# Mobile ballistic shield vehicle

## Who needs it and why
Police special-operations teams must cross open ground towards an armed person. They need a tracked vehicle that brings a ballistic wall with it. One vehicle builder makes it, 12 a year, and each team services its own.

## Cover
- Four officers can look and shoot forwards from behind the wall.
- Armour at least 2.9 m wide, with its top at least 2.2 m above the ground.
- On level ground, no gap over 50 mm below the wall on either side of the vehicle.
- Stops 7.62 mm armour-piercing rifle rounds from the front: EN 1063 BR7 for glazing, EN 1522 FB7 for the rest.

## Transport
- Packs to 2.0 m wide, 3.1 m long and 1.6 m high, over everything.
- Changes between travel and use within 30 s, under power.
- Ready to run at no more than 3,200 kg.

## Driving
- Carries 1,500 kg.
- 4 km/h on the level.
- Climbs 30° fully laden when packed, entering the slope from level ground.
- At least 140 mm clear under the belly, between the tracks.
- Two hours of work on one fill.

## Pulling and tools
- Winch at the nose with 3 t pull. Tow points front and rear take the same.
- Feeds hydraulic rescue tools at the nose through ISO 7241 half-inch couplings: 10 L/min at 140 bar.

## Control
- Driven from on board, by radio from 500 m, or by cable from 80 m.
- A stop button, a lost link or a pulled plug stops all motion.
- The wall must not fold onto anyone on the vehicle.

## Environment
- Outdoors in rain, mud and dust, -10 to +40 °C.

---

**1. What the brief loads onto the vehicle**

I design for 2,850 kg plus the 1,500 kg payload, so 4,350 kg. On 30° with 4% rolling resistance the tracks must pull 4,350 × 9.81 × (sin 30° + 0.04 cos 30°) = 22.8 kN. The winch and tow points see 3 t, or 29.4 kN. The deck carries 14.7 kN.

**2. A 3.2 m wall that packs to 1.8 m**

A rigid wall of 2.9 m cannot pack to 2.0 m. Wings folded flat behind a centre panel also fail: their lower 786 mm would hit the hull, which is 1,410 mm wide. So the wall folds into a U that straddles the hull. The skirts swing up 175°, the wings swing back 86°, and then the whole U tips back 81° until it lies level.

- The centre panel is 1,470 mm wide. Each wing reaches 873 mm beyond its hinge. With the wings' 4° sweep, that gives 3,245 mm open over their front edges.
- The ground limits that reach. The panel tips about an axis 1,247 mm up, and the folded wing's lower corner swings on about 1,182 mm, so it clears by 65 mm. A reach of 950 mm would leave about 7 mm.
- The wing hinges lie 59 mm behind the face and 12 mm outside the panel's edge. This carries the folded wings past the hull.

Two officers use the wing ports from the ground, with viewports centred 1.64 m up. The other two use the centre ports from the deck, with viewports 1.73 m above it.

**3. No straight line through the armour**

The wall and hull are 14.2 mm wear steel of 450 HB, laser-cut and welded with preheat. Strips of the same plate cover the seams. Each 82 mm BR7 pane sits in a box whose walls and retainer are also 14.2 mm, so a shot cannot pass round the glass. A port cover fills its opening and is backed by a frame of the same plate.

**4. Moving the wall**

Cylinders suit these slow, heavy swings, and their load-holding valves act as brakes.

- **Centre panel:** two cylinders of 63 mm bore. Raising from level, they give 2 × 39 kN × 0.468 m = 36 kNm at 125 bar. The folded set weighs about 975 kg and needs under 6 kNm, even with its centre 0.6 m out. Upright, the lever is 105 mm and the rod side gives 2 × 26 kN × 0.105 m = 5.5 kNm to start the fold.
- **Wings:** one 50 mm cylinder each gives 1.3 kNm on its shortest lever. A wing with its skirt, about 330 kg, needs 330 × 9.81 × 0.44 × sin 30° = 0.7 kNm across a 30° slope.
- **Skirts:** a plain lever cannot turn 175° in the 87 mm between folded wing and hull. A rack on a 17-tooth, module 2.5 pinion can: 175° takes 65 mm of a 68 mm stroke. The 32 mm cylinder gives 10.05 kN × 21.25 mm = 214 Nm, against about 180 Nm of skirt weight.

A lowered skirt that is pushed forwards bears on heels on its lugs, so the rack teeth carry nothing.

**5. Getting 4.35 t up the slope**

Batteries for two hours at 15 kW would weigh some 200 kg, and the tools would still need oil. I therefore use a 37 hp petrol engine and a triple pump.

- Each track needs 11.4 kN × 0.164 m = 1.87 kNm. The bought travel drive gives 2.2 kNm, with a spring-applied brake.
- In its 11 cc setting, 36 L/min turns the 48:1 hub at 1.14 rev/s, or 4.2 km/h before leakage.
- A recoil spring holds the idler at 22.6 kN, about twice the track's pull on the slope, so the idler hardly yields when the vehicle backs up it. A grease cylinder takes up 55 mm of wear, which is more than half a link.

**6. An engine that breathes behind armour**

Fourteen slots in the lower plate let air in from the crew's side. At 0.5 m³/s (an estimate) through 0.052 m², it enters at about 10 m/s. It runs in a duct between firewall and air wall to the engine's fan and the oil cooler. An armour baffle shields the fuel cell from shots through the slots.

**7. Deck, winch and tow points**

The 8 mm deck lies on rails 660 mm apart. Spread evenly, the payload stresses it to 57 MPa. Six M12 bolts hold the winch tray; the upper four take about 9 kN each. The rear tow eye hangs under an 80 × 60 × 8 tube, which reaches about 135 MPa at 3 t.

**8. Who may move what**

A key switch selects the station. All stop contacts run through one safety relay, which cuts valve power, ignition and winch control. A button at the right rear corner only reports the deck clear. The wall folds while a remote button is held, with the seat empty and after a siren warning.

**Making twelve a year**

- Plate and sheet: laser-cut, bent where needed, and welded. This needs no tooling.
- Beams, posts and spacers: sawn from stock sections.
- Hinge pins: turned 42CrMo4, hardened and ground. Bushes: phosphor bronze, reamed in line after pressing.
- Lugs: welded on a mandrel that keeps each hinge in line.
- Bought: engine, pump, valves, cylinders, travel drives, chains, rollers, winch with its kit bag, glass, lamps, and the electronics except two valve driver boards.

**Assembly and service**

1. Weld the chassis, track frames and posts.
2. Fit rollers, idlers and drives. Preload the springs, then close the tracks.
3. Lower in tanks, power unit, air wall, valves and battery.
4. Fit the lower plate, deck, control box and seat.
5. Slide the hull on from the front, with 3 mm a side for shims.
6. Add guards and winch, then the centre panel, then the wings with their skirts.
7. Finish the piping and wiring begun before the hull went on. Bleed and test.

Hoses cross the centre panel's and the wings' hinges in slack loops, in burst sleeves on the crew's side. Two roof hatches reach the engine bay, and a belly cover reaches the oil tank's fittings.

**Check against the brief**

- Four firing places: met at the wings. On the right of the deck, to be tested: seat, pods and extinguisher leave little standing room. On its left, missed: the port is reached over the control box. The box must leave that standing place; where it then fits under the folded wall, with longer cables, has to be worked out.
- Armour width and height: met, 3,245 mm and 2,490 mm.
- Gap below the wall: met, 12 to 22 mm under the skirts, which end 15 mm short of the wings' tips. The belly between the tracks stays open.
- Protection: glazing met by its BR7 rating. Plate and welds to be tested by firing, since wear steel has no ballistic certificate. The port frames face the front, where 8 mm would be weaker than the wall, so they are cut from the 14.2 mm plate, which adds about 3 kg. The hull's 6 mm side-vent baffles are weaker.
- Packed size: met, 1,791 × 2,782 × 1,387 mm over cages, hook and antenna. Folded skirts pass the track guards by 16 mm, and wing sag could take up to 14 mm of it across a slope: to be tested.
- Change in 30 s: to be tested. Rated speeds give 5 + 5.7 + 13.5 = 24 s, so the siren's warning must fit in the remaining 6 s.
- Mass: to be weighed. I now estimate about 3,130 kg, which is 280 kg above the design figure and leaves little in hand. The tracks would then need 2.0 kNm, still within rating.
- Payload: deck stress met with the load spread evenly, 57 MPa against S355's 355 MPa yield. Seat, pods and control box prevent such a spread, so a load gathered on the free deck has to be worked out before release; the undercarriage under full load is to be tested.
- Speed: to be tested, 4.2 km/h before leakage. The motors may lose only about 4% of their oil; if they lose more, the pump must be larger.
- 30° slope: torque met, 2.0 kNm at the estimated mass against the drive's 2.2 kNm rating and 2.65 kNm peak; grip and tipping to be tested. Nose and rear guards clear more than 31°, but a loose winch hook touches at about 30° and must be stowed.
- Belly clearance: met, 158 mm under the bolt heads. The front side guards hang 25 mm above the ground and will touch in ruts. That stays open: their standoffs and screws must be worked out for such a knock.
- Two hours: to be tested. 40 L at about 12 L/h gives three.
- Winch: 3 t met on the first layer of rope only. On a full drum a single line misses it: 1,060 Nm / 0.062 m = 17 kN, or 1.7 t, so heavy pulls need the rope run out. Where that can't be done, the crew rigs the 4 t snatch block with hook, the short 2 t round sling and the 6.5 t bow shackle that each vehicle carries in a kit bag: with the rope's hook in the sling, and the sling shackled to the front tow eye, two lines share the 3 t at 14.7 kN each, within the full drum's 17 kN. The shackle is that large because the eye's plate reaches 53 mm ahead of its hole; 84 mm inside leaves 31 mm for the sling.
- Tow points: rear tube met in bending for a straight pull, about 135 MPa against 355 MPa. The rear eye, its weld and the tube wall above it, the front eye's plate, welds and tray bolts, all at 29.4 kN, and slanting pulls at both ends, are still to be calculated before release.
- Tools: flow met, 13 L/min. The relief valve allows 160 bar at the pump; the pressure left at the couplings is to be tested.
- On-board driving: seat, two joysticks and window are there; the view over the hull is to be tested.
- Radio and cable: to be tested. The receiver is rated for 800 m and the socket is meant for a 100 m cable, but the hand controls are still to be chosen.
- Stops and fold interlock: stops to be tested, interlock missed. Someone can still step onto the deck after it is reported clear, so light barriers along its open edges must cancel the report and stop the fold, and the report button must move outside them, clear of the beams. Where both stand clear of the moving wall, and how the beams cope with rain and mud, has to be worked out.
- Weather and cooling at 40 °C: to be tested.

The model that follows doesn't yet have the moved control box, or the light barriers with the moved report button. Both changes hold up its release. The winch's kit bag isn't in the model yet either.

design.py (build123d, millimetres) builds the pieces and their assembly, and ends with product, the parts list, where each made piece names the folder of its shop programs. Its other words: bodies: what moves as one, the first standing still; joins: how the copies of a body hold; joints: a tree, each at 0 in the pose drawn; stops: copies that meet at the end of a range; loops: pins that close a linkage; couples: gears, screws, belts and cables; rolls: how it runs on the floor; springs: their two ends; cables: drawn only; order: each copy with the way it comes from, and how far; show: about six seconds of the product at work; along: threaded on before the wire is fixed; carries: the load of its use; yearly: how many are made in a year; spec: the ratings, loads, sizes and flows of such a product; drives: what moves each axis; tools: tool points with their payload. Part 1 of 5:

FILE: design.py
"""Tracked ballistic shield robot. The nose points to -y, so the vehicle's left side is +x."""

from math import acos, atan, atan2, cos, degrees, hypot, pi, radians, sin, tan

from build123d import *


# ---- Wall. Its sizes are x across, u up the face from its foot, and depth behind the face.
ARMOUR = 14.2
LEAN, WALL_FOOT, WALL_HEIGHT = 9, 475, 2040
SEAM_U, SEAM_GAP = 790, 4
CENTRE_HALF, HULL_HALF = 735, 705
WING_WIDTH, WING_SWEEP = 885.5, 4
WING_HINGE_DEPTH, WING_HINGE_US = 59, (900, 1480, 1950)
WING_HINGE_OUT = 12  # beyond the centre panel's edge, so that the folded wings pass the hull although they sag inward
WING_TIP = CENTRE_HALF + WING_WIDTH
WING_ROOT = HULL_HALF + 3
TIP_DEPTH = 50
SKIRT_LEAN = 4
TIP_RANGE, WING_RANGE, SKIRT_RANGE = 90 - LEAN, 90 - WING_SWEEP, 180 - LEAN + SKIRT_LEAN
ZIG_INNER, ZIG_X, ZIG_STEP, ZIG_NOTCH_U = 665, (792, 755), 165, 640
LAP_X, LAP_ROOM, LAP_BAR = 680, 36, (50, 595)  # beside the hull each wing's strip laps the lower plate, and swings in a gap that a bar backs
INTAKE, INTAKE_XS, INTAKE_US = 20, [-440 - 35 * k for k in range(7)], ((35, 265), (425, 575))  # cooling air comes in from behind the wall
BAND_HALF, BAND_TOP, BAND_U = 660, 815, (735, 767)
HINGE_X, HINGE_U, HINGE_BOLTS = 375, 914, (108, 75)
LIFT_X, LIFT_U, LIFT_BOLTS = 237, 1327, (74, 112)
POST_BOLT_X, POST_BOLTS = 262, (60, 110)
POST_BOLT_US = (660, 130)
GLAND_X, GLAND_U, GLAND_SLOT, GLAND_BOLTS = 555, 345, (200, 76), (230, 90)
GLAND_T, GLAND_FRAME_T, GLAND_XS, GLAND_US = 6, 3, [27 * (k - 3) for k in range(7)], (-20, 20)
RUN_DEPTH, RUN_X, RUN_U, GUSSET_HOLE = 64, 485, 1000, (160, 560)  # where hoses and cables run behind the wall
ISOLATOR_X, ISOLATOR_U, ISOLATOR_BOLTS = 560, 200, 60

# ---- Viewports and ports
CLEAR, GLASS, GLASS_THICK = (150, 300), (173.4, 323.4), 82  # the pane's sizes take in its rubber edge, which gives to the box's tolerance
WINDOW = (174, 324)
FLANGE, FLANGE_T, BEZEL_T = (270, 424), 8, 5
BOX = (WINDOW[0] + 2 * ARMOUR, WINDOW[1] + 2 * ARMOUR)  # its walls and the retainer are of the wall's plate, so that no line passes round the pane
WINDOW_BOLTS = [(x, y) for x in (-93, 93) for y in (-195, 195)] + [(-118, 0), (118, 0)]
GASKET_T, GASKET_SQUEEZE, RETAINER_T, CAMERA_SCREWS = 3, 0.2, ARMOUR, [(-50, 175), (-20, 175)]
BOX_DEPTH = GLASS_THICK + 2 * GASKET_T * (1 - GASKET_SQUEEZE) - ARMOUR
BAR_D, BAR_PITCH, BAR_COUNT, ROD_X = 6, 54, 6, 30
CENTRE_WINDOW, WING_WINDOW, DRIVER_WINDOW_U = (452, 1752), (1178, 1175), 598
PORT, PORT_COVER, PORT_GAP = 100, (120, 128), 2
CENTRE_PORT, WING_PORT = (462, 1273), (1172, 703)  # the middle of each hinge
PORT_KNUCKLE, PORT_FRAME_T = 6.5, ARMOUR
PORT_SWING = 105  # the hinge stops the cover where its pull is still in reach
ROD_LONG = BOX[1] - 6

# ---- Bent from round bar: diameter, span, height and bend radius
CAGE_BAR, HATCH_GRIP = (BAR_D, BOX[0] + BAR_D, 30, 9), (10, 110, 38, 15)
PORT_PULL, GRAB_HANDLE = (8, 70, 35, 12), (16, 200, 65, 24)
# ---- Bent from flat bar: width, clear span, clear height and foot
FLAT_BAR_T, FLAT_BAR_R, HOSE_GUIDE = 3, 4, (20, 140, RUN_DEPTH - 4, 14)

# ---- Lamp bar
LAMP_BAR, LAMP_BAR_U, LAMP_BAR_FRONT, LAMP_BAR_R = (1236, 226), 2170, 82, 25
BAR_FACE_T, BAR_RIB, BAR_END = 4, (1150, 72), 30
ANTENNA_DEPTH = 40  # on the top rib, where it is clear of the armour whether the wall is up or down
LAMPS = {"Large": (180, 0, (-481, 481)), "Middle": (155, -24, (-200, 200)), "Small": (125, -30, (0,))}  # lens, drop, places
BAR_BOLT_X, BAR_BOLT_YS, BAR_BRACKET = 363, (-25, 54), (60, 12)

# ---- Hinges, pins and cylinders. The lift and swing cylinders' own stroke ends are the stops, and are set at their threaded eyes
PIN_D, PIN_PLAY, PIN_FLOAT, PIN_THREAD, CENTRE_HOLE = 25, 0.08, 0.4, 20, 3.5
LUG_T, EYE_T, CLEVIS, BUSH_D, BUSH_FLANGE = 15, 20, 26, 32, 2.5
PIN_GRIP = CLEVIS + 2 * LUG_T + PIN_FLOAT
PIN_HEAD, PIN_FLATS, KEEPER, KEEPER_PLAY = 8, 27, (24, 12), 0.4  # a keeper beside one flat stops the pin from turning
LUG_HEIGHT, LUG_FOOT, LUG_R, BRACKET_T = 55, 90, 28, 16
POST, POST_TOP, POST_CAP_T, TUBE_WALL, TUBE_CORNER = 80, 720, 10, 6, 1.5
TUBE_R = TUBE_CORNER * TUBE_WALL
LIFT_FOOT_Y = 260
SWING_U, SWING_ANCHOR_X, SWING_LEVER = 1100, 310 + WING_HINGE_OUT, 85
LIFT_CYLINDER = dict(bore=63, outside=75, rod=36, closed=817, stroke=426)
SWING_CYLINDER = dict(bore=50, outside=60, rod=28, closed=348, stroke=163)
PISTON, PISTON_HOME = 35, 60

# ---- Skirts
SKIRT_U, SKIRT_DEPTH, SKIRT_HEIGHT, SKIRT_X = 100, 39, 545, (706, 1605)
SKIRT_HEEL = (60, 92)  # below the hinge, where the lowered skirt bears on its lugs
LIP_DROP, LIP_T, LIP_X = 100, 4, (722, 1597)
SCUFF_T, SCUFF_INSET, SCUFF_HIGH = 5, 143, 360  # a plate on the skirt's face
RACK_X = 1280
BARREL_XS, BARREL_D, BARREL_LONG, BARREL_BORE = (830, RACK_X, 1510), 36, 100, 24
SKIRT_PIN_D, SKIRT_PIN_FLATS, SKIRT_LUG_T, SKIRT_CLEVIS, SKIRT_PIN_THREAD = 20, 22, 12, 106, 16
SKIRT_PIN_GRIP = SKIRT_CLEVIS + 2 * SKIRT_LUG_T + PIN_FLOAT
MODULE, TEETH, BACKLASH = 2.5, 17, 0.2
RACK, RACK_ENDS, RACK_GAPS, RACK_HEAD = (50, 20), (-24, 670), range(-2, 12), (50, 38, 20)
RACK_LIFT = SKIRT_DEPTH - MODULE * TEETH / 2 + MODULE - RACK[1]
GUIDE, GUIDE_US = (74, 30, 30), (170, 600)
RAM_U, RAM_HEIGHT, RAM_STROKE, RAM_SPARE, RAM_FOOT = 910, 24, 68, 2.5, 16

# ---- Hull
ROOF_Z, ROOF_Y, VALLEY_Z, SHOULDER_X = 1090, -520, 980, 600
NOSE_Y, NOSE_Z, NOSE_HALF, CHEEK_Y, CHEEK_Z = -788, 650, 260, -645, 540
FENDER_Z, LIP_Z, LIP_HALF = 240, 200, 335
VENT, VENT_Y, VENT_Z, VENT_PITCH, VENT_COUNT, BAFFLE_T = (205, 15), -245, 790, 60, 5, 6
NOSE_BOLTS = [(107 * k, 255) for k in range(-2, 3)]
SIDE_BOLTS, SIDE_TAIL = [(-67, 425), (11, 425), (11, 456)], (27, 471)
HULL_PAD_T, SHIM_T = 25, 3  # the hull slides on with room to spare, and shims are picked to fill it
HULL_PAD_FOOT = 410
DOWELS, DOWEL_D, DOWEL_LONG, DOWEL_PLAY = [(-130, 360), (130, 360)], 16, 32, 0.5
TRAY_BACK_ZS, TRAY_BOLTS = (305, 465), [(x, 445) for x in (-120, -40, 40, 120)] + [(x, 335) for x in (-40, 40)]
COUPLINGS, WINCH_LEADS, GROMMET_D = [(215, 310), (275, 310)], (-228, 605), 36
RING_AT = (-525, 603)
HATCH_X, HATCH_REAR, HATCH_SET_BACK, HATCH_LAP, HATCH_HINGE_YS = (25, 505), -120, 60, 25, (-170, -410)
HATCH_AXIS, HATCH_LOCK, HATCH_HANDLE = (HATCH_X[1] + 9, 10), (180, -192), (110, -310)
LOCK_D, LOCK_SCREWS, LOCK_FLANGE_T, HATCH_RIB, HATCH_RIB_Y = 22, [(-24, 0), (24, 0)], 3, (275, 6), -314
SIREN_DROP, SIREN_SCREWS = 222, [(-50, -30), (50, -30), (0, 55)]
HOOD_X, HOOD, HOOD_Y, HOOD_TOP, HOOD_T, HOOD_PITCH = 650, (108, 122), -660, 1087, 3, 25
FLASHER_DROP, FLASHER_SCREWS, LAMP_THREAD = 58, 44, 19
NOSE_CAMERA, NOSE_CAMERA_DROP, NOSE_CAMERA_SCREWS = (92, 54, 32), 131, [(-30, 30), (30, 30)]  # behind the lowest openings of each hood
GUARD_AT, GUARD_HIGH, GUARD_T = (575, 262), 52, 2.5
CLUSTER_SCREWS, CLUSTER_SEAT = [(-60, 0), (60, 0)], 18  # sunk in the lamp, under its guard
GUARD_FACE, GUARD_SCREWS = [(-136, 5), (-64, -40), (114, -40), (114, 43), (-116, 43)], [(-91, 0), (91, 0)]

# ---- Winch
WINCH_Y, WINCH_Z, WINCH_FEET, ROPE_R = -905, 525, (254, 114.3), 62
TRAY_WIDE, TRAY_T, TRAY_TOP, TRAY_FRONT, ROPE_Z, FAIRLEAD_BOLTS = 300, 10, 420, -1008, 470, 264
ROPE_SLOT, ROPE_SLOT_Z = (200, 44), 480  # clear of the rope on every layer
ROPE_D, GUIDE_ROLLER, GUIDE_ROLLER_OUT, GUIDE_ROLLER_PITCH, HOOK_DROP = 8, 34, 62, 44, 20
ROPE_END = Vector(0, TRAY_FRONT - GUIDE_ROLLER_OUT - (GUIDE_ROLLER + ROPE_D) / 2, ROPE_Z - GUIDE_ROLLER_PITCH / 2)

TRACK_X, TRACK_WIDE, LINK, LINKS, SPROCKET_TEETH = 500, 300, 101.6, 40, 10
PITCH_R, CHAIN_BUSH = LINK / 2 / sin(pi / SPROCKET_TEETH), 26
RAIL_IN, SHOE_OUT, GROUSER_OUT = 22, 25, 47
AXLE_Z, IDLER_Y = PITCH_R + GROUSER_OUT, -460
SPROCKET_Y = IDLER_Y + (LINKS - SPROCKET_TEETH) * LINK / 2
IDLER_R = PITCH_R * cos(pi / SPROCKET_TEETH) - RAIL_IN - 0.02
ROLLER_D, ROLLER_YS, TOP_ROLLER_Y = 76, (-145, 165, 475, 785), 370
ROLLER_DROP = PITCH_R - RAIL_IN - ROLLER_D / 2
ROLLER_HOLES = [(y, AXLE_Z - ROLLER_DROP) for y in ROLLER_YS] + [(TOP_ROLLER_Y, AXLE_Z + ROLLER_DROP)]
SPIGOT_D, SADDLE_PLAY, WASHER_T = 24, 0.5, 5  # each axle's ends bear in open saddles
BEAM, BEAM_YS, FRAME_T, FRAME_HIGH = (150, 100), (310, 870), 12, (-130, 75)
FRAME_IN, FRAME_OUT = TRACK_X - BEAM[0] / 2, TRACK_X + BEAM[0] / 2
DRIVE_PILOT, DRIVE_CIRCLE, DRIVE_PLATE_R, DRIVE_PLATE_T, SPROCKET_T = 140, 165, 110, 20, 25
LINK_IN, LINK_OUT = SPROCKET_T / 2 + 2.5, 41  # from the chain's middle; sprocket and idler guide the links' inner faces, the rollers their outer ones
DRIVE_X = FRAME_IN - FRAME_T + DRIVE_PLATE_T
SLIDER, SLIDER_PLAY, YOKE_KEEPER_T, RECOIL, TAKE_UP = (90, 50), 1.5, 10, 20, 55  # the take-up is more than half a link, so that a worn chain can lose one
SLIDER_SLACK = 1  # in the height of its slot, before paint
FRAME_FRONT, YOKE_HIGH = IDLER_Y - SLIDER[0] / 2 - TAKE_UP, SLIDER[1] + 24
YOKE_Y, YOKE_T, ABUTMENT_Y, ABUTMENT_T, ABUTMENT_HIGH = -300, 20, 215, 20, 139
BRIDGE_YS, BRIDGE_T, TIE_YS, TIE_Z = (FRAME_FRONT, ABUTMENT_Y + ABUTMENT_T), 8, (IDLER_Y, -200), 124  # they box the idler's fork above and below
BRIDGE_WIDE, BRIDGE_TAPER, IDLER_GAP, IDLER_GAP_R = 230, 100, 100, 15  # on each side of the idler they run on as flanges of the fork's prongs
ADJUSTER_SEAT, ADJUSTER_LONG, ADJUSTER_VALVE, VALVE_WINDOW = 35, 170, 22, (60, 30)
SPRING_D, SPRING_WIRE, SPRING_COILS, SPRING_FREE = 120, 24, 13.5, 540  # 22.6 kN as fitted: twice the laden track's pull on a 30 degree slope
PILOT_D, PILOT_WALL, PILOT_LONG = 70, 5, 30  # centres the spring on the abutment, as the adjuster does at the other end
SPRING_Y = YOKE_Y + YOKE_T + ADJUSTER_SEAT
SPRING_LONG = ABUTMENT_Y - SPRING_Y
TRACK_GUARD_R, TRACK_GUARD_Z, TRACK_GUARD_Y, TRACK_GUARD_T = 190, 215, -445, 10
GUARD_FOOT, GUARD_TOP = TRACK_GUARD_Z - TRACK_GUARD_R, TRACK_GUARD_Z + TRACK_GUARD_R
STRIP_Y, STRIP_T = -45, 8
UPRIGHT_X, UPRIGHT_Y, UPRIGHT_HIGH = (658, HULL_HALF + STRIP_T), 17, 440  # it laps the lowered skirt's inner edge
STANDOFFS, STANDOFF_D, COUNTERSINK = [(-440, 268), (-250, 120), (-90, 200)], 30, 22.4
REAR_GUARD_T, REAR_GUARD_Y, REAR_GUARD_ZS, REAR_STANDOFFS = 4, 50, (90, 150, 425, 470), [(120, 240), (470, 175), (830, 240)]
REAR_GUARD_BOLTS = [(285, 437), (315, 437)]

# ---- Chassis, all
FLOOR_T, FLOOR_Z, FLOOR_YS, FLOOR_SKIRT = 8, WALL_FOOT, (-620, 305), 430  # the floor's and deck's flanges end above the tracks' grousers
FLOOR_HALF = HULL_HALF - ARMOUR - SHIM_T - HULL_PAD_T
BAY_X, BAY_REAR = (-280, 325), -60
DECK_YS = (307, 1300)
RAIL_X, RAIL_T, RAIL_FOOT, RAIL_TOP = 330, 10, 175, FLOOR_Z - FLOOR_T
NOSE_PLATE_T, NOSE_RIB, NOSE_RIB_Z, BELLY_T, BELLY_KNEE = 20, (50, 20), 410, 6, -600
CROSS, CROSS_YS = 100, (50, 925)
DECK_BEAM, DECK_BEAM_WALL, LIFT_BEAM_Y, DECK_BEAM_YS = (80, 60), 8, 300, (1020, DECK_YS[1] - 40)
DECK_BOLT_XS, LIFT_BEAM_BOLTS, DECK_COUNTERSINK = (-290, -100, 100, 290), 22, 17.92
DECK_BOLTS = [(x, y) for x in DECK_BOLT_XS for y in (LIFT_BEAM_Y + LIFT_BEAM_BOLTS, *DECK_BEAM_YS)]
HOSE_HOLE, HOSE_HOLE_D, HOSE_RUN_Z = (-80, 252), 80, RAIL_FOOT + CROSS + 9  # the travel motors' hoses lie on the cross members, below a slack track's top run
OUTLET, OUTLETS = (200, 25), [(x, -60 * k) for x in (-170, 170) for k in range(1, 10)]  # hot air leaves by these, and over the tracks' noses
SERVICE, SERVICE_Y, SERVICE_LAP = (610, 200), 230, 25  # an opening in the belly under the oil tank's fittings
SERVICE_BOLTS = [(x, SERVICE_Y + k * (SERVICE[1] + SERVICE_LAP) / 2) for x in (-290, 0, 290) for k in (-1, 1)]
BEARER, BEARER_TOP = (60, 20), 370

# ---- Power unit, tanks and electrics, all
ENGINE_AT, ENGINE_FEET = (150, -300, 560), [(x, y) for x in (-240, -40) for y in (-170, 170)]
MOUNT_HIGH, BELL_LONG, BELL_CIRCLE, PUMP_BOLTS = 35, 110, 196, 106.4  # pump flange: SAE A
TAIL_PIPE = (60, -665)
SHIELD_T, SHIELD_X, SHIELD_REAR, SHIELD_ZS, SHIELD_BOLTS = 2, 175, -580, (436, 668), [(-150, 452), (150, 452)]
TANK_T, PAD = 3, (40, 10)
OIL_TANK, OIL_TANK_Y, OIL_PAD_X, OIL_BOLT_Y, OIL_FILLER = (650, 528, 279), 607, 220, 200, (-240, -170)
OIL_OVERHANG, OIL_STEP = 100, 100  # above this step the tank reaches back over the cross member, which leaves air over its 90 L
SUCTION_PORT, OIL_PORTS = (270, 60), [(-240, 165), (0, 130), (120, 165)]  # across and up the front end: suction; return, sender and the pump's case drain
LEAK_PORTS, PLUG_THREAD, BOSS_T = [(250, 190), (-250, 190)], 18, 8  # the travel motors' case drains in the back end; a drain plug under the baffle
PORT_BORE, PORT_THREAD, SUCTION_BORE, SUCTION_THREAD = 40, 27, 60, 48
FUEL_TANK, FUEL_TANK_AT, FUEL_PAD_X, FUEL_BOLT_Y = (245, 415, 465), (-505, -353), 80, 222
FUEL_SEAM = 60  # too deep to fold as a U, it has one side welded on at this height
FUEL_FILLER, FUEL_PORTS = (77, 50), [(-15, 165), (-60, -90)]  # sender and vent
FILLER_D, FILLER_HIGH, FUEL_NECK = 60, 30, 70
# The fuel tank has a cell of its own. Between its firewall and the air wall, cool air runs from the intake to the engine's fan and the cooler's.
FAN_X, FAN_D, FAN_SEAL_T, FAN_SILL, FOAM_SQUEEZE = -400, 210, 12, 497, 0.3
AIR_WALL_X, AIR_WALL_T, AIR_WALL_TOP, DUCT = ENGINE_AT[0] + FAN_X - FAN_SEAL_T * (1 - FOAM_SQUEEZE), 4, 1010, 110
AIR_WALL_BOLTS, WALL_SPACERS, AIR_GLAND_AT = [(-305, y) for y in (-550, -300, -50)], [(-500, 975), (-200, 992)], (-25, 860)
FIREWALL_X, FIREWALL_YS, FIREWALL_TOP, FIREWALL_T, WALL_GAP = AIR_WALL_X - AIR_WALL_T - DUCT, (-597, -105), 1030, 3, 3
CELL_FRONT_Y = FIREWALL_YS[0] - WALL_GAP
FUEL_GLANDS, CELL_GLANDS, GLAND_HOLE = [(-135, 985), (-167, 985)], [(-660, 800), (-660, 760)], 16.5
COOLER_AT, COOLER_BOLTS, FILTER_AT, FILTER_BOLTS, FILTER_PORT = (-310, 860), (260, 180), (-535, 890), 64, 15
VALVE_AT, VALVE_BOLTS, VALVE_PITCH = (490, -135), (280, 60), 32
BATTERY, BATTERY_AT = (242, 175, 190), (510, -490)  # case L2
BATTERY_PAD, BATTERY_PAD_T = (40, 160), 25  # firm foam under the strap, which still presses on a case that is 4 lower
STRAP = (BATTERY_PAD[0], BATTERY[1] + 0.6, TANK_T + BATTERY[2] + BATTERY_PAD_T * (1 - FOAM_SQUEEZE), 34)
CONSOLE_WIDE, CONSOLE_T, CONSOLE_FACE = 430, 4, ((245, 130), (405, 55))  # u and depth of the face's two edges
CONSOLE_BOLTS = [(x, u) for x in (-150, 150) for u in (217, 433)]
SCREEN_XS, SCREEN_CUT, SCREEN_SCREWS, LEVER_SCREWS = (-105, 105), (172, 108), (184, 120), 56
POD, POD_FOOT, POD_BOLTS, POD_YS = (110, 240, 180), 40, (70, 284), (-50, 50)
SEAT_POD, REAR_POD, DECK_GLAND_X = (290, 660), (380, 1160), 305  # one at each hand, and one at each rear corner
CASE, CASE_AT, CASE_T, CASE_BASE_T, CASE_MOUNT = (230, 560, 150), (505, 690), 2, 5, 20
CASE_FEET = [(x, y) for x in (-108, 108) for y in (-298, 298)]
LID, LID_T, FOAM_T = (CASE[0] + 40, CASE[1]), 3, 5
LID_SCREWS = [(x, 130 * k) for x in (-125, 125) for k in range(-2, 3)]  # outside the walls, so that no hole passes the seal
CASE_GLANDS = [(x, z) for z in (35, 75, 115) for x in (-75, -25, 25, 75)]
REAR_GLANDS, REMOTE_AT = [(72, 120), (12, 120), (-28, 120)], (-68, 120)  # across and up the rear wall
BOARD, BOARD_T, BOARD_HOLES, BOARD_YS, BOARD_LIFT = (160, 84), 1.6, (150, 74), (-178, -84), 10
BOARD_PLUGS = {"supply": (-55, 32), "inputs": (5, 32), "coils": (0, -32)}
MODULES = {  # size, place
    "PLC": ((170, 80, 75), (0, 20)), "Converter": ((74, 66, 32), (-52, 122)), "Fuse box": ((84, 66, 40), (45, 122)),
    "Safety relay": ((24, 66, 90), (-78, 214)), "Radio receiver": ((70, 66, 40), (-12, 214)), "Network switch": ((40, 66, 70), (68, 214)),
}
SEAT_AT, SEAT_BOLTS, SEAT_RECLINE = (0, 720), (424, 280), 40  # low and laid back, so that the driver's eyes are level with the window
BOTTLE_AT, BOTTLE_BOLTS = (-560, 700), 260

ORIGIN, X, Y, Z = Location(), Vector(1, 0, 0), Vector(0, 1, 0), Vector(0, 0, 1)
CUT = Mode.SUBTRACT


# ---- Drawing aids
def at(point, up=Z, along=None):
    """A place whose z points up, and whose x points along."""
    return Location(Plane(origin=point, x_dir=along, z_dir=up))


def corners(size, centre=(0, 0)):
    return [(centre[0] + i * size[0] / 2, centre[1] + j * size[1] / 2) for i in (-1, 1) for j in (-1, 1)]


def circle_of(count, diameter, centre=(0, 0)):
    return [(centre[0] + diameter / 2 * cos(a), centre[1] + diameter / 2 * sin(a)) for a in (2 * pi * (k + 0.5) / count for k in range(count))]


def both_sides(points):
    return [(side * x, y) for x, y in points for side in (1, -1)]


def holes(points, diameter):
    with Locations(*points):
        Circle(diameter / 2, mode=CUT)


def windows(points, size, radius):
    with Locations(*points):
        RectangleRounded(*size, radius, mode=CUT)


def slots(points, size, rotation=0):
    with Locations(*points):
        SlotOverall(*size, rotation=rotation, mode=CUT)


def open_saddle(point, way):
    """A seat for an axle's spigot, open toward way."""
    long = 60
    with Locations(Vector(point) + way * (long + SADDLE_PLAY) / 2):
        SlotCenterToCenter(long, SPIGOT_D + SADDLE_PLAY, rotation=90 * abs(way.Y), mode=CUT)


def block(xs, ys, zs, radius=0, about=Axis.Z, mode=Mode.ADD):
    """A box between the given faces, rounded along one axis."""
    solid = Solid.make_box(xs[1] - xs[0], ys[1] - ys[0], zs[1] - zs[0], Plane((xs[0], ys[0], zs[0])))
    add(solid.fillet(radius, solid.edges().filter_by(about)) if radius else solid, mode=mode)


def peg(start, end, diameter, mode=Mode.ADD):
    run = Vector(end) - Vector(start)
    add(Solid.make_cylinder(diameter / 2, run.length, Plane(origin=start, z_dir=run)), mode=mode)


def bores(points, diameter, z0, z1):
    for x, y in points:
        peg((x, y, z0), (x, y, z1), diameter, CUT)


def outline(points):
    face = Face(Wire.make_polygon([Vector(p) for p in points]))
    return face if face.normal_at().Z > 0 else -face


def section(profile):
    """The (radius, z) profile of a round piece, ready to revolve about Z."""
    return Plane.XZ * outline(profile)


def lug(foot, eye, radius):
    """The outline from the corners of a foot, given anticlockwise, round an eye."""
    def touch(point, turn):
        angle = atan2(point[1] - eye[1], point[0] - eye[0]) + turn * acos(radius / hypot(point[0] - eye[0], point[1] - eye[1]))
        return Vector(eye[0] + radius * cos(angle), eye[1] + radius * sin(angle))
    start, end = touch(foot[-1], 1), touch(foot[0], -1)
    sides = Wire.make_polygon([end, *(Vector(p) for p in foot), start], close=False)
    return Face(Wire([*sides.edges(), Edge.make_tangent_arc(start, start - Vector(foot[-1]), end)]))


def folded(line, thickness, radius):
    """The section of a sheet that is bent along this middle line, with the given inside radius."""
    points, skins = [Vector(p) for p in line], []
    ways = [(b - a).normalized() for a, b in zip(points, points[1:])]
    for offset in (thickness / 2, -thickness / 2):
        last, edges = points[0] + Z.cross(ways[0]) * offset, []
        for corner, a, b in zip(points[1:], ways, ways[1:]):
            back = (radius + thickness / 2) * tan(acos(a.dot(b)) / 2)
            start, end = corner - a * back + Z.cross(a) * offset, corner + b * back + Z.cross(b) * offset
            edges += [Edge.make_line(last, start), Edge.make_tangent_arc(start, a, end)]
            last = end
        skins += [*edges, Edge.make_line(last, points[-1] + Z.cross(ways[-1]) * offset)]
    ends = [Edge.make_line(p + Z.cross(w) * thickness / 2, p - Z.cross(w) * thickness / 2) for p, w in ((points[0], ways[0]), (points[-1], ways[-1]))]
    face = Face(Wire(skins + ends))
    return face if face.normal_at().Z > 0 else -face


def tube_section(size, wall=TUBE_WALL):
    with BuildSketch() as sketch:
        RectangleRounded(*size, TUBE_CORNER * wall)
        RectangleRounded(size[0] - 2 * wall, size[1] - 2 * wall, (TUBE_CORNER - 1) * wall, mode=CUT)
    return sketch.sketch


def staple(diameter, span, height, radius):
    """A U of round bar that stands on z = 0; span and height are to its middle line."""
    with BuildPart() as part:
        with BuildLine(Plane.XZ):
            FilletPolyline((-span / 2, 0), (-span / 2, height), (span / 2, height), (span / 2, 0), radius=radius)
        with BuildSketch(Plane((-span / 2, 0, 0))):
            Circle(diameter / 2)
        sweep()
    return part.part


def saddle(wide, span, height, foot):
    """A hat of flat bar that stands on z = 0 and spans along y."""
    y, low, top = (span + FLAT_BAR_T) / 2, FLAT_BAR_T / 2, height + FLAT_BAR_T / 2
    with BuildPart() as part:
        extrude(Plane.YZ * folded([(-y - foot, low), (-y, low), (-y, top), (y, top), (y, low), (y + foot, low)], FLAT_BAR_T, FLAT_BAR_R), amount=wide / 2, both=True)
    return part.part


# ---- Frames. In the wall's and wings' frames x runs across, y up the face and z out of it.
WALL = Pos(0, 0, WALL_FOOT) * Rot(90 - LEAN, 0, 0)
WING_AXIS = Vector(CENTRE_HALF + WING_HINGE_OUT, 0, -WING_HINGE_DEPTH)
WING = WALL * Pos(WING_AXIS) * Rot(0, WING_SWEEP, 0) * Pos(-WING_AXIS)
SKIRT_AXIS = Vector(0, SKIRT_U, -ARMOUR - SKIRT_DEPTH)
SKIRT = WING * Pos(SKIRT_AXIS) * Rot(LEAN - SKIRT_LEAN, 0, 0)
BEHIND = Pos(0, 0, -ARMOUR) * Rot(0, 180, 0)
UPRIGHT = Pos(0, UPRIGHT_Y, GUARD_FOOT) * Rot(90 - SKIRT_LEAN, 0, 0)
LENGTHWISE, CROSSWISE = Location(Plane.YZ), Location(Plane.XZ)


def wall_y(z):
    return (z - WALL_FOOT) * tan(radians(LEAN))


def upright_y(z):
    """The front face of a track guard's upright."""
    return UPRIGHT_Y - ARMOUR / cos(radians(SKIRT_LEAN)) + (z - GUARD_FOOT) * tan(radians(SKIRT_LEAN))


def glacis_y(z):
    return ROOF_Y + (NOSE_Y - ROOF_Y) * (ROOF_Z - z) / (ROOF_Z - NOSE_Z)


def under_glacis(y):
    """The height of its inner face."""
    fall = (ROOF_Z - NOSE_Z) / (ROOF_Y - NOSE_Y)
    return ROOF_Z + (y - ROOF_Y) * fall - ARMOUR * hypot(1, fall)


# The hull's corners on its left side, and the outer face of each plate
ROOF_CORNER, SHOULDER_END, VALLEY_END = Vector(HULL_HALF, ROOF_Y, ROOF_Z), Vector(SHOULDER_X, ROOF_Y, ROOF_Z), Vector(0, glacis_y(VALLEY_Z), VALLEY_Z)
CHEEK_TOP = Vector(HULL_HALF, CHEEK_Y, ROOF_Z - (ROOF_Z - NOSE_Z) * (CHEEK_Y - ROOF_Y) / (NOSE_Y - ROOF_Y))
CHEEK_FOOT, FENDER_TIP = Vector(HULL_HALF, CHEEK_Y, CHEEK_Z), Vector(HULL_HALF, NOSE_Y, FENDER_Z)
NOSE_TOP, NOSE_FOOT = Vector(NOSE_HALF, NOSE_Y, NOSE_Z), Vector(NOSE_HALF, NOSE_Y, CHEEK_Z)
SLOPE_WAY = Vector(SHOULDER_X, 0, ROOF_Z - VALLEY_Z)
SIDE = Plane((HULL_HALF, 0, 0), Y, X)
SHOULDER = Plane((0, 0, ROOF_Z))
SLOPE = Plane((0, 0, VALLEY_Z), SLOPE_WAY, SLOPE_WAY.cross(Y))
GLACIS = Plane((0, ROOF_Y, ROOF_Z), X, (0, NOSE_Z - ROOF_Z, ROOF_Y - NOSE_Y))
FRONT = Plane((0, NOSE_Y, 0), X, -Y)
CHEEK = Plane(NOSE_FOOT, CHEEK_FOOT - NOSE_FOOT, (CHEEK_FOOT - NOSE_FOOT).cross(Z))
FENDER = Plane(NOSE_FOOT, CHEEK_FOOT - NOSE_FOOT, (FENDER_TIP - NOSE_FOOT).cross(CHEEK_FOOT - NOSE_FOOT))
GUARD_TURN = 180 + degrees(atan2(*reversed(tuple(GLACIS.to_local_coords(CHEEK_TOP) - GLACIS.to_local_coords(NOSE_TOP))[:2])))
GUARD = Pos(GUARD_AT[0], -GUARD_AT[1]) * Rot(0, 0, GUARD_TURN)  # on the glacis; its x runs down the cheek's edge


def facet(plane, edges):
    """A hull plate's outline. Each edge starts at a corner, anticlockwise, and may stand back for the plate that covers it."""
    points, lines = [plane.to_local_coords(Vector(corner)) for corner, _ in edges], []
    for (_, cover), a, b in zip(edges, points, points[1:] + points[:1]):
        way, back = (b - a).normalized(), ARMOUR * plane.z_dir.cross(cover.z_dir).length if cover else 0
        lines.append((a + Z.cross(way) * back, way))
    meets = [p + u * ((q - p).cross(v).Z / u.cross(v).Z) for (p, u), (q, v) in zip(lines[-1:] + lines, lines)]
    return [(p.X, p.Y) for p in meets]


def carried(place, points):
    """Where a place puts the points of a pattern."""
    return [tuple((place * Pos(*p)).position)[:2] for p in points]


def other_side(point):
    return Vector(-point.X, point.Y, point.Z)


# ---- Wall plates
def window_cuts(centre, turned=False):
    flip = -1 if turned else 1
    windows([centre], WINDOW[::flip], 4)
    holes([(centre[0] + p[::flip][0], centre[1] + p[::flip][1]) for p in WINDOW_BOLTS], 11)


def port_cut(hinge):
    windows([(hinge[0], hinge[1] + PORT_COVER[1] / 2 + PORT_GAP)], (PORT_COVER[0] + 2 * PORT_GAP, PORT_COVER[1] + 3 * PORT_GAP), 5)


def make_upper_centre_plate():
    with BuildPart() as part:
        with BuildSketch():
            with Locations((0, SEAM_U + SEAM_GAP / 2)):
                Rectangle(2 * CENTRE_HALF, WALL_HEIGHT - SEAM_U - SEAM_GAP / 2, align=(Align.CENTER, Align.MIN))
            for centre in both_sides([CENTRE_WINDOW]):
                window_cuts(centre)
            for hinge in both_sides([CENTRE_PORT]):
                port_cut(hinge)
            holes(both_sides(corners(HINGE_BOLTS, (HINGE_X, HINGE_U))), 17.5)
            holes(both_sides(corners(LIFT_BOLTS, (LIFT_X, LIFT_U))), 13.5)
        extrude(amount=ARMOUR)
    return part.part


LOWER_FOOT = ARMOUR * tan(radians(LEAN))  # its rear edge stands on the floor


def make_lower_centre_plate():
    with BuildPart() as part:
        with BuildSketch():
            with Locations((0, LOWER_FOOT)):
                Rectangle(2 * HULL_HALF, SEAM_U - SEAM_GAP / 2 - LOWER_FOOT, align=(Align.CENTER, Align.MIN))
            for low, high in INTAKE_US:
                slots([(x, (low + high) / 2) for x in INTAKE_XS], (high - low, INTAKE), 90)
            window_cuts((0, DRIVER_WINDOW_U), turned=True)
            holes(both_sides([p for u in POST_BOLT_US for p in corners(POST_BOLTS, (POST_BOLT_X, u))]), 11)
            windows(both_sides([(GLAND_X, GLAND_U)]), GLAND_SLOT, 15)
            holes(both_sides(corners(GLAND_BOLTS, (GLAND_X, GLAND_U))), 6)
            holes(CONSOLE_BOLTS, 8)
            holes([(ISOLATOR_X, ISOLATOR_U)], 26)
            holes([(ISOLATOR_X + k * ISOLATOR_BOLTS / 2, ISOLATOR_U) for k in (-1, 1)], 6)
        extrude(amount=ARMOUR)
    return part.part


def make_lap_bar():
    with BuildPart() as part:
        with BuildSketch():
            Rectangle(*LAP_BAR, align=(Align.MIN, Align.MIN))
        extrude(amount=ARMOUR)
    return part.part


def make_wing_plate():
    step_u, step_x = SEAM_U - SEAM_GAP, CENTRE_HALF - 1
    with BuildPart() as part:
        with BuildSketch() as sketch:
            Polygon((WING_ROOT, 0), (WING_TIP, 0), (WING_TIP, WALL_HEIGHT), (step_x, WALL_HEIGHT), (step_x, step_u), (WING_ROOT, step_u), align=None)
            fillet(sketch.vertices().group_by(Axis.X)[-1], 6)
            window_cuts(WING_WINDOW)
            port_cut(WING_PORT)
            holes(corners(HINGE_BOLTS, (RACK_X, RAM_U)), 13.5)
        extrude(amount=ARMOUR)
    return part.part


def make_wing_strip():
    zigzag = [(ZIG_X[k % 2], WALL_HEIGHT - k * ZIG_STEP) for k in range(WALL_HEIGHT // ZIG_STEP + 1)]
    with BuildPart() as part:
        with BuildSketch():
            Polygon((ZIG_INNER, WALL_HEIGHT), (ZIG_INNER, ZIG_NOTCH_U), (LAP_X, ZIG_NOTCH_U), (LAP_X, 0), (zigzag[-1][0], 0), *zigzag[::-1], align=None)
        extrude(amount=ARMOUR)
    return part.part


def make_centre_strip():
    with BuildPart() as part:
        with BuildSketch():
            Polygon(*[(k * BAND_HALF / 4, BAND_U[k % 2]) for k in range(-4, 5)], (BAND_HALF, BAND_TOP), (-BAND_HALF, BAND_TOP), align=None)
        extrude(amount=ARMOUR)
    return part.part


def make_skirt_plate():
    (inner, outer), hub = SKIRT_X, (BARREL_LONG - RACK[0]) / 2 - 4
    tongues = [(x, BARREL_LONG) for x in BARREL_XS if x != RACK_X] + [(RACK_X + k * (BARREL_LONG - hub) / 2, hub) for k in (-1, 1)]
    with BuildPart() as part:
        with BuildSketch() as sketch:
            Polygon((inner, -SKIRT_HEIGHT), (outer, -SKIRT_HEIGHT), (outer, -28), (inner, -28), align=None)
            fillet(sketch.vertices(), 6)
            for x, wide in tongues:
                with Locations((x, -BARREL_D / 2)):
                    Rectangle(wide, 20, align=(Align.CENTER, Align.MAX))
        extrude(amount=ARMOUR)
    return part.part


def make_skirt_lip():
    with BuildPart() as part:
        extrude(Plane.YZ * folded([(0, LIP_T / 2), (-38, LIP_T / 2), (-78, 14)], LIP_T, 5), amount=(LIP_X[1] - LIP_X[0]) / 2, both=True)
    return part.part


def make_scuff_plate():
    return plain_plate((SKIRT_X[1] - SKIRT_X[0] - 2 * SCUFF_INSET, SCUFF_HIGH), SCUFF_T)


# ---- Viewports and ports
def make_window_flange():
    with BuildPart() as part:
        with BuildSketch():
            RectangleRounded(*FLANGE, 12)
            window_cuts((0, 0))
        extrude(amount=FLANGE_T)
    return part.part


def make_window_side():
    with BuildPart() as part:
        with BuildSketch():
            Rectangle(BOX[1], BOX_DEPTH - FLANGE_T)
        extrude(amount=ARMOUR)
    return part.part


def make_window_end():
    with BuildPart() as part:
        with BuildSketch():
            Rectangle(WINDOW[0], BOX_DEPTH - FLANGE_T)
        extrude(amount=ARMOUR)
    return part.part


def make_window_bezel():
    with BuildPart() as part:
        with BuildSketch():
            RectangleRounded(*BOX, 2)
            windows([(0, 0)], CLEAR, 6)
        extrude(amount=BEZEL_T)
    return part.part


def make_cage_rod():
    with BuildPart() as part:
        Cylinder(BAR_D / 2, ROD_LONG)
    return part.part


def make_cage_bar():
    return staple(*CAGE_BAR)


def make_window_gasket():
    with BuildPart() as part:
        with BuildSketch():
            RectangleRounded(*GLASS, 4)
            windows([(0, 0)], CLEAR, 6)
        extrude(amount=GASKET_T)
    return part.part


def make_glass_retainer():
    with BuildPart() as part:
        with BuildSketch():
            RectangleRounded(*FLANGE, 12)
            windows([(0, 0)], CLEAR, 6)
            holes(WINDOW_BOLTS, 10)
            holes(CAMERA_SCREWS, 5)
        extrude(amount=RETAINER_T)
    return part.part


def make_port_cover():
    with BuildPart() as part:
        with BuildSketch():
            RectangleRounded(*PORT_COVER, 5)
        extrude(amount=ARMOUR)
    return part.part


def make_port_frame():
    with BuildPart() as part:
        with BuildSketch():
            RectangleRounded(PORT_COVER[0] + 30, PORT_COVER[1] + 32, 8)
            windows([(0, 0)], (PORT, PORT), 5)
        extrude(amount=PORT_FRAME_T)
    return part.part


def make_port_pull():
    return staple(*PORT_PULL)


def make_hose_guide():
    return saddle(*HOSE_GUIDE)


# ---- Lamp bar
def lamp_ears(lens):
    return [(k * (lens / 2 + 14) * cos(pi / 4),) * 2 for k in (-1, 1)]


def make_lamp_bar_face():
    with BuildPart() as part:
        with BuildSketch():
            RectangleRounded(*LAMP_BAR, LAMP_BAR_R)
            for lens, drop, xs in LAMPS.values():
                holes([(x, drop) for x in xs], lens + 1)
                holes([(x + i, drop + j) for x in xs for i, j in lamp_ears(lens)], 4)
            holes(both_sides([(BAR_BOLT_X, y) for y in BAR_BOLT_YS]), 9)
        extrude(amount=BAR_FACE_T)
    return part.part


def make_lamp_bar_rib():
    half, deep = BAR_RIB[0] / 2, BAR_RIB[1]
    with BuildPart() as part:
        with BuildSketch():
            Polygon((-half, 0), (deep - half, -deep), (half - deep, -deep), (half, 0), align=None)
            holes([(0, -ANTENNA_DEPTH)], GLAND_HOLE)  # for the antenna above, and to drain below
        extrude(amount=BAR_FACE_T)
    return part.part


BAR_CORNER = ((LAMP_BAR[0] - BAR_FACE_T) / 2, (LAMP_BAR[1] - BAR_FACE_T) / 2)


def make_lamp_bar_end():
    (x, y), start = BAR_CORNER, BAR_RIB[0] / 2
    with BuildPart() as part:
        extrude(folded([(start, y), (x, y), (x, -y), (start, -y)], BAR_FACE_T, LAMP_BAR_R - BAR_FACE_T), amount=-BAR_END)
    return part.part


def make_lamp_bar_bracket():
    wide, low, high = BAR_BRACKET[0], WALL_HEIGHT - 70, LAMP_BAR_U + BAR_BOLT_YS[1] + 25
    with BuildPart() as part:
        with BuildSketch():
            with Locations((0, (low + high) / 2)):
                RectangleRounded(wide, high - low, 8)
            holes([(0, LAMP_BAR_U + y) for y in BAR_BOLT_YS], 8)
        extrude(amount=BAR_BRACKET[1])
    return part.part


SPACER_D, SPACER_WALL, SPACER_LONG = 20, 5, LAMP_BAR_FRONT - BAR_FACE_T + ARMOUR


def spacer(long):
    with BuildPart() as part:
        with BuildSketch():
            Circle(SPACER_D / 2)
            holes([(0, 0)], SPACER_D - 2 * SPACER_WALL)
        extrude(amount=long)
    return part.part


def make_lamp_bar_spacer():
    return spacer(SPACER_LONG)


# ---- Hinges and cylinder brackets, all
def pin_profile(diameter, grip, thread):
    """Head on z = 0, the shank toward -z; the nut bears on the shoulder, past a thread relief."""
    r, head, t, end = (diameter - PIN_PLAY) / 2, diameter / 2 + 4, thread / 2, -grip - 1.4 * thread
    return [(0, end + CENTRE_HOLE), (CENTRE_HOLE * tan(pi / 6), end), (t - 2, end), (t, end + 2), (t, -grip - 5), (t - 2, -grip - 5), (t - 2, -grip), (r - 0.5, -grip), (r, -grip + 1),
            (r, -2), (r - 0.5, -2), (r - 0.5, 0), (head, 0), (head, PIN_HEAD - 1), (head - 1, PIN_HEAD), (0, PIN_HEAD)]


def bush_profile(bore, outside, long):
    """It is 1/400 over its seat. That closes its bore, so the reamer goes through each hinge's bushes again once they are in."""
    r, seat, flange = bore / 2, outside / 2 * (1 + 1 / 400), outside / 2 + 5
    return [(r, -long), (seat - 0.5, -long), (seat, -long + 1), (seat, -2), (seat - 0.2, -2), (seat - 0.2, 0), (flange, 0),
            (flange, BUSH_FLANGE), (r + 0.5, BUSH_FLANGE), (r, BUSH_FLANGE - 0.5)]


HINGE_PIN, SKIRT_PIN = pin_profile(PIN_D, PIN_GRIP, PIN_THREAD), pin_profile(SKIRT_PIN_D, SKIRT_PIN_GRIP, SKIRT_PIN_THREAD)
HINGE_BUSH, SKIRT_BUSH = bush_profile(PIN_D, BUSH_D, EYE_T / 2 - 0.5), bush_profile(SKIRT_PIN_D, BARREL_BORE, 20)


def flatted_pin(profile, flats):
    with BuildPart() as part:
        revolve(section(profile), Axis.Z)
        for side in (1, -1):
            block((-flats, flats), sorted((side * flats / 2, side * flats)), (0, PIN_HEAD), mode=CUT)
    return part.part


def make_hinge_pin():
    return flatted_pin(HINGE_PIN, PIN_FLATS)


def make_skirt_pin():
    return flatted_pin(SKIRT_PIN, SKIRT_PIN_FLATS)


def make_pin_keeper():
    with BuildPart() as part:
        with BuildSketch():
            Rectangle(*KEEPER, align=(Align.CENTER, Align.MAX))
        extrude(amount=PIN_HEAD)
    return part.part


def make_hinge_bush():
    with BuildPart() as part:
        revolve(section(HINGE_BUSH), Axis.Z)
    return part.part


def make_skirt_bush():
    with BuildPart() as part:
        revolve(section(SKIRT_BUSH), Axis.Z)
    return part.part


def eye_plate(foot, eye, radius, bore, thickness):
    with BuildPart() as part:
        with BuildSketch():
            add(lug(foot, eye, radius))
            holes([eye], bore)
        extrude(amount=thickness)
    return part.part


def make_cylinder_lug():
    return eye_plate([(-LUG_FOOT / 2, -LUG_HEIGHT), (LUG_FOOT / 2, -LUG_HEIGHT)], (0, 0), LUG_R, PIN_D, LUG_T)


def make_post_eye():
    foot = POST_TOP + POST_CAP_T - SEAM_U
    return eye_plate([(ARMOUR + 3 - TIP_DEPTH, foot), (ARMOUR + POST - 3 - TIP_DEPTH, foot)], (0, 0), 33, BUSH_D, EYE_T)


def make_tip_lug():
    face, low, high = ARMOUR + BRACKET_T - TIP_DEPTH, HINGE_U - 58 - SEAM_U, HINGE_U + 58 - SEAM_U
    return eye_plate([(face + 55, high - 45), (face + 15, high), (face, high), (face, low - 8)], (0, 0), 33, PIN_D, LUG_T)


def make_centre_knuckle():
    return eye_plate([(x - WING_HINGE_OUT, ARMOUR - WING_HINGE_DEPTH) for x in (-115, -12)], (0, 0), 30, PIN_D, LUG_T)


def make_wing_knuckle():
    return eye_plate([(12, ARMOUR - WING_HINGE_DEPTH), (135, ARMOUR - WING_HINGE_DEPTH), (135, ARMOUR - WING_HINGE_DEPTH + 12)], (0, 0), 30, BUSH_D, EYE_T)


def make_wing_lever():
    return eye_plate([(30, ARMOUR - WING_HINGE_DEPTH), (170, ARMOUR - WING_HINGE_DEPTH)], (SWING_LEVER, SWING_LEVER), LUG_R, PIN_D, LUG_T)


def make_skirt_lug():
    """Its heel takes a forward push on the lowered skirt, so that none reaches the teeth."""
    slant, (near, far) = radians(LEAN - SKIRT_LEAN), SKIRT_HEEL
    on_skirt = lambda x: (x, x * tan(slant) - ARMOUR / 2 / cos(slant))
    return eye_plate([(-28, -SKIRT_DEPTH), (far, -SKIRT_DEPTH), on_skirt(far), on_skirt(near), (45, -22), (28, -22)], (0, 0), 20, SKIRT_PIN_D, SKIRT_LUG_T)


def bolting_pad(pattern, thread, margin):
    with BuildPart() as part:
        with BuildSketch():
            RectangleRounded(pattern[0] + 2 * margin, pattern[1] + 2 * margin, 8)
            holes(corners(pattern), thread)
        extrude(amount=BRACKET_T)
    return part.part


def make_hinge_pad():
    return bolting_pad(HINGE_BOLTS, 16, 24)


def make_lift_pad():
    return bolting_pad(LIFT_BOLTS, 12, 20)


POST_PAD = (2 * (HINGE_X - POST / 2 - POST_BOLT_X), POST_BOLTS[1] + 30)


def make_post_pad():
    with BuildPart() as part:
        with BuildSketch():
            with Locations((POST_PAD[0] / 2, 0)):
                Rectangle(POST_PAD[0] / 2 + POST_BOLTS[0] / 2 + 16, POST_PAD[1], align=(Align.MAX, Align.CENTER))
            holes(corners(POST_BOLTS), 10)
        extrude(amount=BRACKET_T)
    return part.part


POST_FOOT = (ARMOUR + POST / 2) * tan(radians(LEAN))


def make_post():
    with BuildPart() as part:
        extrude(tube_section((POST, POST)), amount=POST_TOP)
        split(bisect_by=Plane((0, 0, POST_FOOT), X, (0, -sin(radians(LEAN)), cos(radians(LEAN)))))
    return part.part


def make_post_cap():
    with BuildPart() as part:
        with BuildSketch():
            RectangleRounded(POST, POST, TUBE_R)
        extrude(amount=POST_CAP_T)
    return part.part


def make_post_gusset():
    back, top = (ARMOUR + POST) / cos(radians(LEAN)), FLOOR_Z + 520
    with BuildPart() as part:
        with BuildSketch():
            Polygon((back, FLOOR_Z), (FLOOR_YS[1] - 5, FLOOR_Z), (FLOOR_YS[1] - 5, FLOOR_Z + 120), (back + wall_y(top) + 50, top), (back + wall_y(top), top), align=None)
            holes([(back + wall_y(top) + 28, top - 120)], 35)  # for a lifting shackle
            holes([GUSSET_HOLE], 50)  # for cables
        extrude(amount=RAIL_T)
    return part.part


# ---- Skirt drive, all
def barrel_profile(middle=()):
    r, bore = BARREL_D / 2, BARREL_BORE / 2
    return [(bore, 0.5), (bore + 0.5, 0), (r - 0.5, 0), (r, 0.5), *middle, (r, BARREL_LONG - 0.5), (r - 0.5, BARREL_LONG), (bore + 0.5, BARREL_LONG), (bore, BARREL_LONG - 0.5)]


TOOTH_ZS, TOOTH_TIP = ((BARREL_LONG - RACK[0]) / 2, (BARREL_LONG + RACK[0]) / 2), MODULE * (TEETH / 2 + 1)
PINION_BLANK = barrel_profile([(BARREL_D / 2, TOOTH_ZS[0]), (TOOTH_TIP, TOOTH_ZS[0]), (TOOTH_TIP, TOOTH_ZS[1]), (BARREL_D / 2, TOOTH_ZS[1])])


def make_skirt_barrel():
    with BuildPart() as part:
        revolve(section(barrel_profile()), Axis.Z)
    return part.part

def pinion_gap():
    """The room between two involute teeth, about +x."""
    pitch, root = MODULE * TEETH / 2, MODULE * (TEETH / 2 - 1.25)
    base = pitch * cos(radians(20))
    involute = lambda r: tan(acos(base / r)) - acos(base / r)
    half = lambda r: (pi * MODULE / 2 + BACKLASH) / (2 * pitch) - involute(pitch) + involute(max(r, base))
    spot = lambda r, side: (r * cos(half(r)), side * r * sin(half(r)))
    radii = [base + (TOOTH_TIP + 0.5 - base) * k / 5 for k in range(6)]
    with BuildSketch() as sketch:
        with BuildLine():
            for side in (1, -1):
                Line(spot(root, side), spot(base, side))
                Spline(*[spot(r, side) for r in radii])
            ThreePointArc(spot(root, 1), (root, 0), spot(root, -1))
            Line(spot(radii[-1], 1), spot(radii[-1], -1))
        make_face()
    return sketch.sketch


def make_skirt_pinion():
    gap = pinion_gap()
    with BuildPart() as part:
        revolve(section(PINION_BLANK), Axis.Z)
        with BuildSketch(Plane.XY.offset(TOOTH_ZS[0])):
            with PolarLocations(0, TEETH, start_angle=180 / TEETH):
                add(gap)
        extrude(amount=RACK[0], mode=CUT)
    return part.part


def make_skirt_rack():
    half = lambda up: pi * MODULE / 4 + up * tan(radians(20))
    line = RACK[1] - MODULE
    with BuildPart() as part:
        block((-RACK[0] / 2, RACK[0] / 2), RACK_ENDS, (0, RACK[1]))
        with BuildSketch(Plane.YZ):
            with Locations(*[(k * pi * MODULE, line) for k in RACK_GAPS]):
                Polygon(*[(side * half(up * MODULE), up * MODULE) for side, up in ((-1, -1.25), (1, -1.25), (1, 1), (-1, 1))], align=None)
        extrude(amount=RACK[0], both=True, mode=CUT)
    return part.part


def make_rack_head():
    with BuildPart() as part:
        with BuildSketch():
            Rectangle(*RACK_HEAD[:2], align=(Align.CENTER, Align.MIN))
            holes([(0, RAM_HEIGHT - RACK_LIFT)], 12)
        extrude(amount=RACK_HEAD[2])
    return part.part


GUIDE_SLOT = (RACK[0] + 0.6, RACK[1] + RACK_LIFT + 0.3)


def make_rack_guide():
    with BuildPart() as part:
        Box(GUIDE[0], GUIDE[2], GUIDE[1], align=(Align.CENTER, Align.CENTER, Align.MIN))
        Box(GUIDE_SLOT[0], GUIDE[2], GUIDE_SLOT[1], align=(Align.CENTER, Align.CENTER, Align.MIN), mode=CUT)
    return part.part


# ---- Hull
def make_hull_side():
    flat = lambda corner: (corner.Y, corner.Z)
    top, (tail, ledge) = GUARD_TOP + 6, SIDE_TAIL
    with BuildPart() as part:
        with BuildSketch():
            Polygon((tail, top), SIDE_TAIL, *[(wall_y(z) - LAP_ROOM, z) for z in (ledge, ROOF_Z)], *map(flat, (ROOF_CORNER, CHEEK_TOP, CHEEK_FOOT, FENDER_TIP)),
                    (TRACK_GUARD_Y, FENDER_Z), (TRACK_GUARD_Y, top), align=None)
            holes([(TRACK_GUARD_Y, TRACK_GUARD_Z)], 2 * (top - TRACK_GUARD_Z))
            slots([(VENT_Y, VENT_Z + k * VENT_PITCH) for k in range(VENT_COUNT)], VENT)
            holes(SIDE_BOLTS, 11)
        extrude(amount=ARMOUR)
    return part.part


def make_hull_shoulder():
    rear = Y * (wall_y(ROOF_Z - ARMOUR) - 1 - ROOF_Y)
    with BuildPart() as part:
        with BuildSketch():
            Polygon(*facet(SHOULDER, [(SHOULDER_END, GLACIS), (ROOF_CORNER, SIDE), (ROOF_CORNER + rear, None), (SHOULDER_END + rear, None)]), align=None)
            with Locations((LAP_X, wall_y(ROOF_Z) - LAP_ROOM)):
                Rectangle(LAP_ROOM, LAP_ROOM, align=(Align.MIN, Align.MIN), mode=CUT)
        extrude(amount=ARMOUR)
    return part.part


def hatch_outline(inset=0):
    front = lambda x: VALLEY_END.Y + (ROOF_Y - VALLEY_END.Y) * x / SLOPE_WAY.length + HATCH_SET_BACK + inset
    inner, outer, rear = HATCH_X[0] + inset, HATCH_X[1] - inset, HATCH_REAR - 2 * inset
    return [(inner, front(inner)), (outer, front(outer)), (outer, rear), (inner, rear)]


def make_hull_slope():
    on_slope = lambda x, ahead: Vector(x, wall_y(VALLEY_Z + x * SLOPE_WAY.Z / SLOPE_WAY.X - ARMOUR) - 1 - ahead, VALLEY_Z + x * SLOPE_WAY.Z / SLOPE_WAY.X)
    box, flange = BOX[1] / 2 + 4, FLANGE[1] / 2 + 4
    notch = [on_slope(flange, 0), on_slope(flange, 18), on_slope(box, 18), on_slope(box, BOX_DEPTH + 20), on_slope(0, BOX_DEPTH + 20)]
    with BuildPart() as part:
        with BuildSketch():
            Polygon(*facet(SLOPE, [(VALLEY_END, GLACIS), (SHOULDER_END, SHOULDER), (on_slope(SHOULDER_X, 0), None), *[(p, None) for p in notch]]), align=None)
            with BuildSketch(mode=CUT) as opening:
                Polygon(*hatch_outline(HATCH_LAP), align=None)
                fillet(opening.vertices(), 15)
        extrude(amount=ARMOUR)
    return part.part


def make_hatch():
    with BuildPart() as part:
        with BuildSketch() as sketch:
            Polygon(*hatch_outline(), align=None)
            fillet(sketch.vertices(), 10)
            holes([HATCH_LOCK], LOCK_D + 0.5)
            holes([(HATCH_LOCK[0] + x, HATCH_LOCK[1] + y) for x, y in LOCK_SCREWS], 5)
        extrude(amount=ARMOUR)
    return part.part


def make_hatch_rib():  # it fills the hatch's opening above the firewall or the air wall
    with BuildPart() as part:
        with BuildSketch():
            Rectangle(HATCH_RIB[0], ARMOUR, align=(Align.CENTER, Align.MAX))
        extrude(amount=HATCH_RIB[1])
    return part.part


def make_hatch_handle():
    return staple(*HATCH_GRIP)


def make_glacis():
    half = [(NOSE_TOP, None), (CHEEK_TOP, SIDE), (ROOF_CORNER, None), (SHOULDER_END, None)]
    rest = [(other_side(SHOULDER_END), None), (other_side(ROOF_CORNER), SIDE), (other_side(CHEEK_TOP), None), (other_side(NOSE_TOP), None)]
    flasher, siren = Pos(HOOD_X, -FLASHER_DROP), Pos(0, -SIREN_DROP)
    with BuildPart() as part:
        with BuildSketch():
            Polygon(*facet(GLACIS, [*half, (VALLEY_END, None), *rest]), align=None)
            screws = carried(flasher, [(0, -FLASHER_SCREWS / 2), (0, FLASHER_SCREWS / 2)])
            holes(both_sides(carried(GUARD, CLUSTER_SCREWS)), 6)
            holes(both_sides(screws) + carried(siren, SIREN_SCREWS), 6.6)
            holes(both_sides([(HOOD_X, -FLASHER_DROP), (HOOD_X, -NOSE_CAMERA_DROP), *carried(GUARD, [(0, 0)])]) + carried(siren, [(0, 0)]), 18)  # for the leads
        extrude(amount=ARMOUR)
    return part.part


def make_hull_cheek():
    with BuildPart() as part:
        with BuildSketch():
            Polygon(*facet(CHEEK, [(NOSE_FOOT, None), (CHEEK_FOOT, SIDE), (CHEEK_TOP, GLACIS), (NOSE_TOP, FRONT)]), align=None)
        extrude(amount=ARMOUR)
    return part.part


def make_hull_fender():
    with BuildPart() as part:
        with BuildSketch():
            Polygon(*facet(FENDER, [(NOSE_FOOT, FRONT), (FENDER_TIP, SIDE), (CHEEK_FOOT, None)]), align=None)
        extrude(amount=ARMOUR)
    return part.part


def make_front_plate():
    tip = FENDER_TIP + (NOSE_FOOT - FENDER_TIP) * (ARMOUR / (HULL_HALF - NOSE_HALF))
    half = [Vector(LIP_HALF, NOSE_Y, LIP_Z), Vector(LIP_HALF + 25, NOSE_Y, FENDER_Z), Vector(tip.X, NOSE_Y, FENDER_Z), tip, NOSE_FOOT]
    with BuildPart() as part:
        with BuildSketch():
            Polygon(*facet(FRONT, [*[(p, None) for p in half], (NOSE_TOP, GLACIS), (other_side(NOSE_TOP), None), *[(other_side(p), None) for p in half[::-1]]]), align=None)
            holes(NOSE_BOLTS + TRAY_BOLTS, 13.5)
            holes(COUPLINGS, 22)
            holes(DOWELS, DOWEL_D + DOWEL_PLAY)
            holes([WINCH_LEADS], GROMMET_D)
        extrude(amount=ARMOUR)
    return part.part


def make_vent_baffle():
    half, high = VENT[0] / 2 + 25, (VENT_COUNT - 1) * VENT_PITCH + 40
    with BuildPart() as part:
        extrude(Plane.XZ * folded([(-half, 0), (-half, 55), (half, 55), (half, 0)], BAFFLE_T, 4 * BAFFLE_T), amount=high / 2, both=True)
    return part.part


HOOD_SCREW_ZS = [k * HOOD_PITCH - HOOD[1] / 2 for k in (0, 1)]
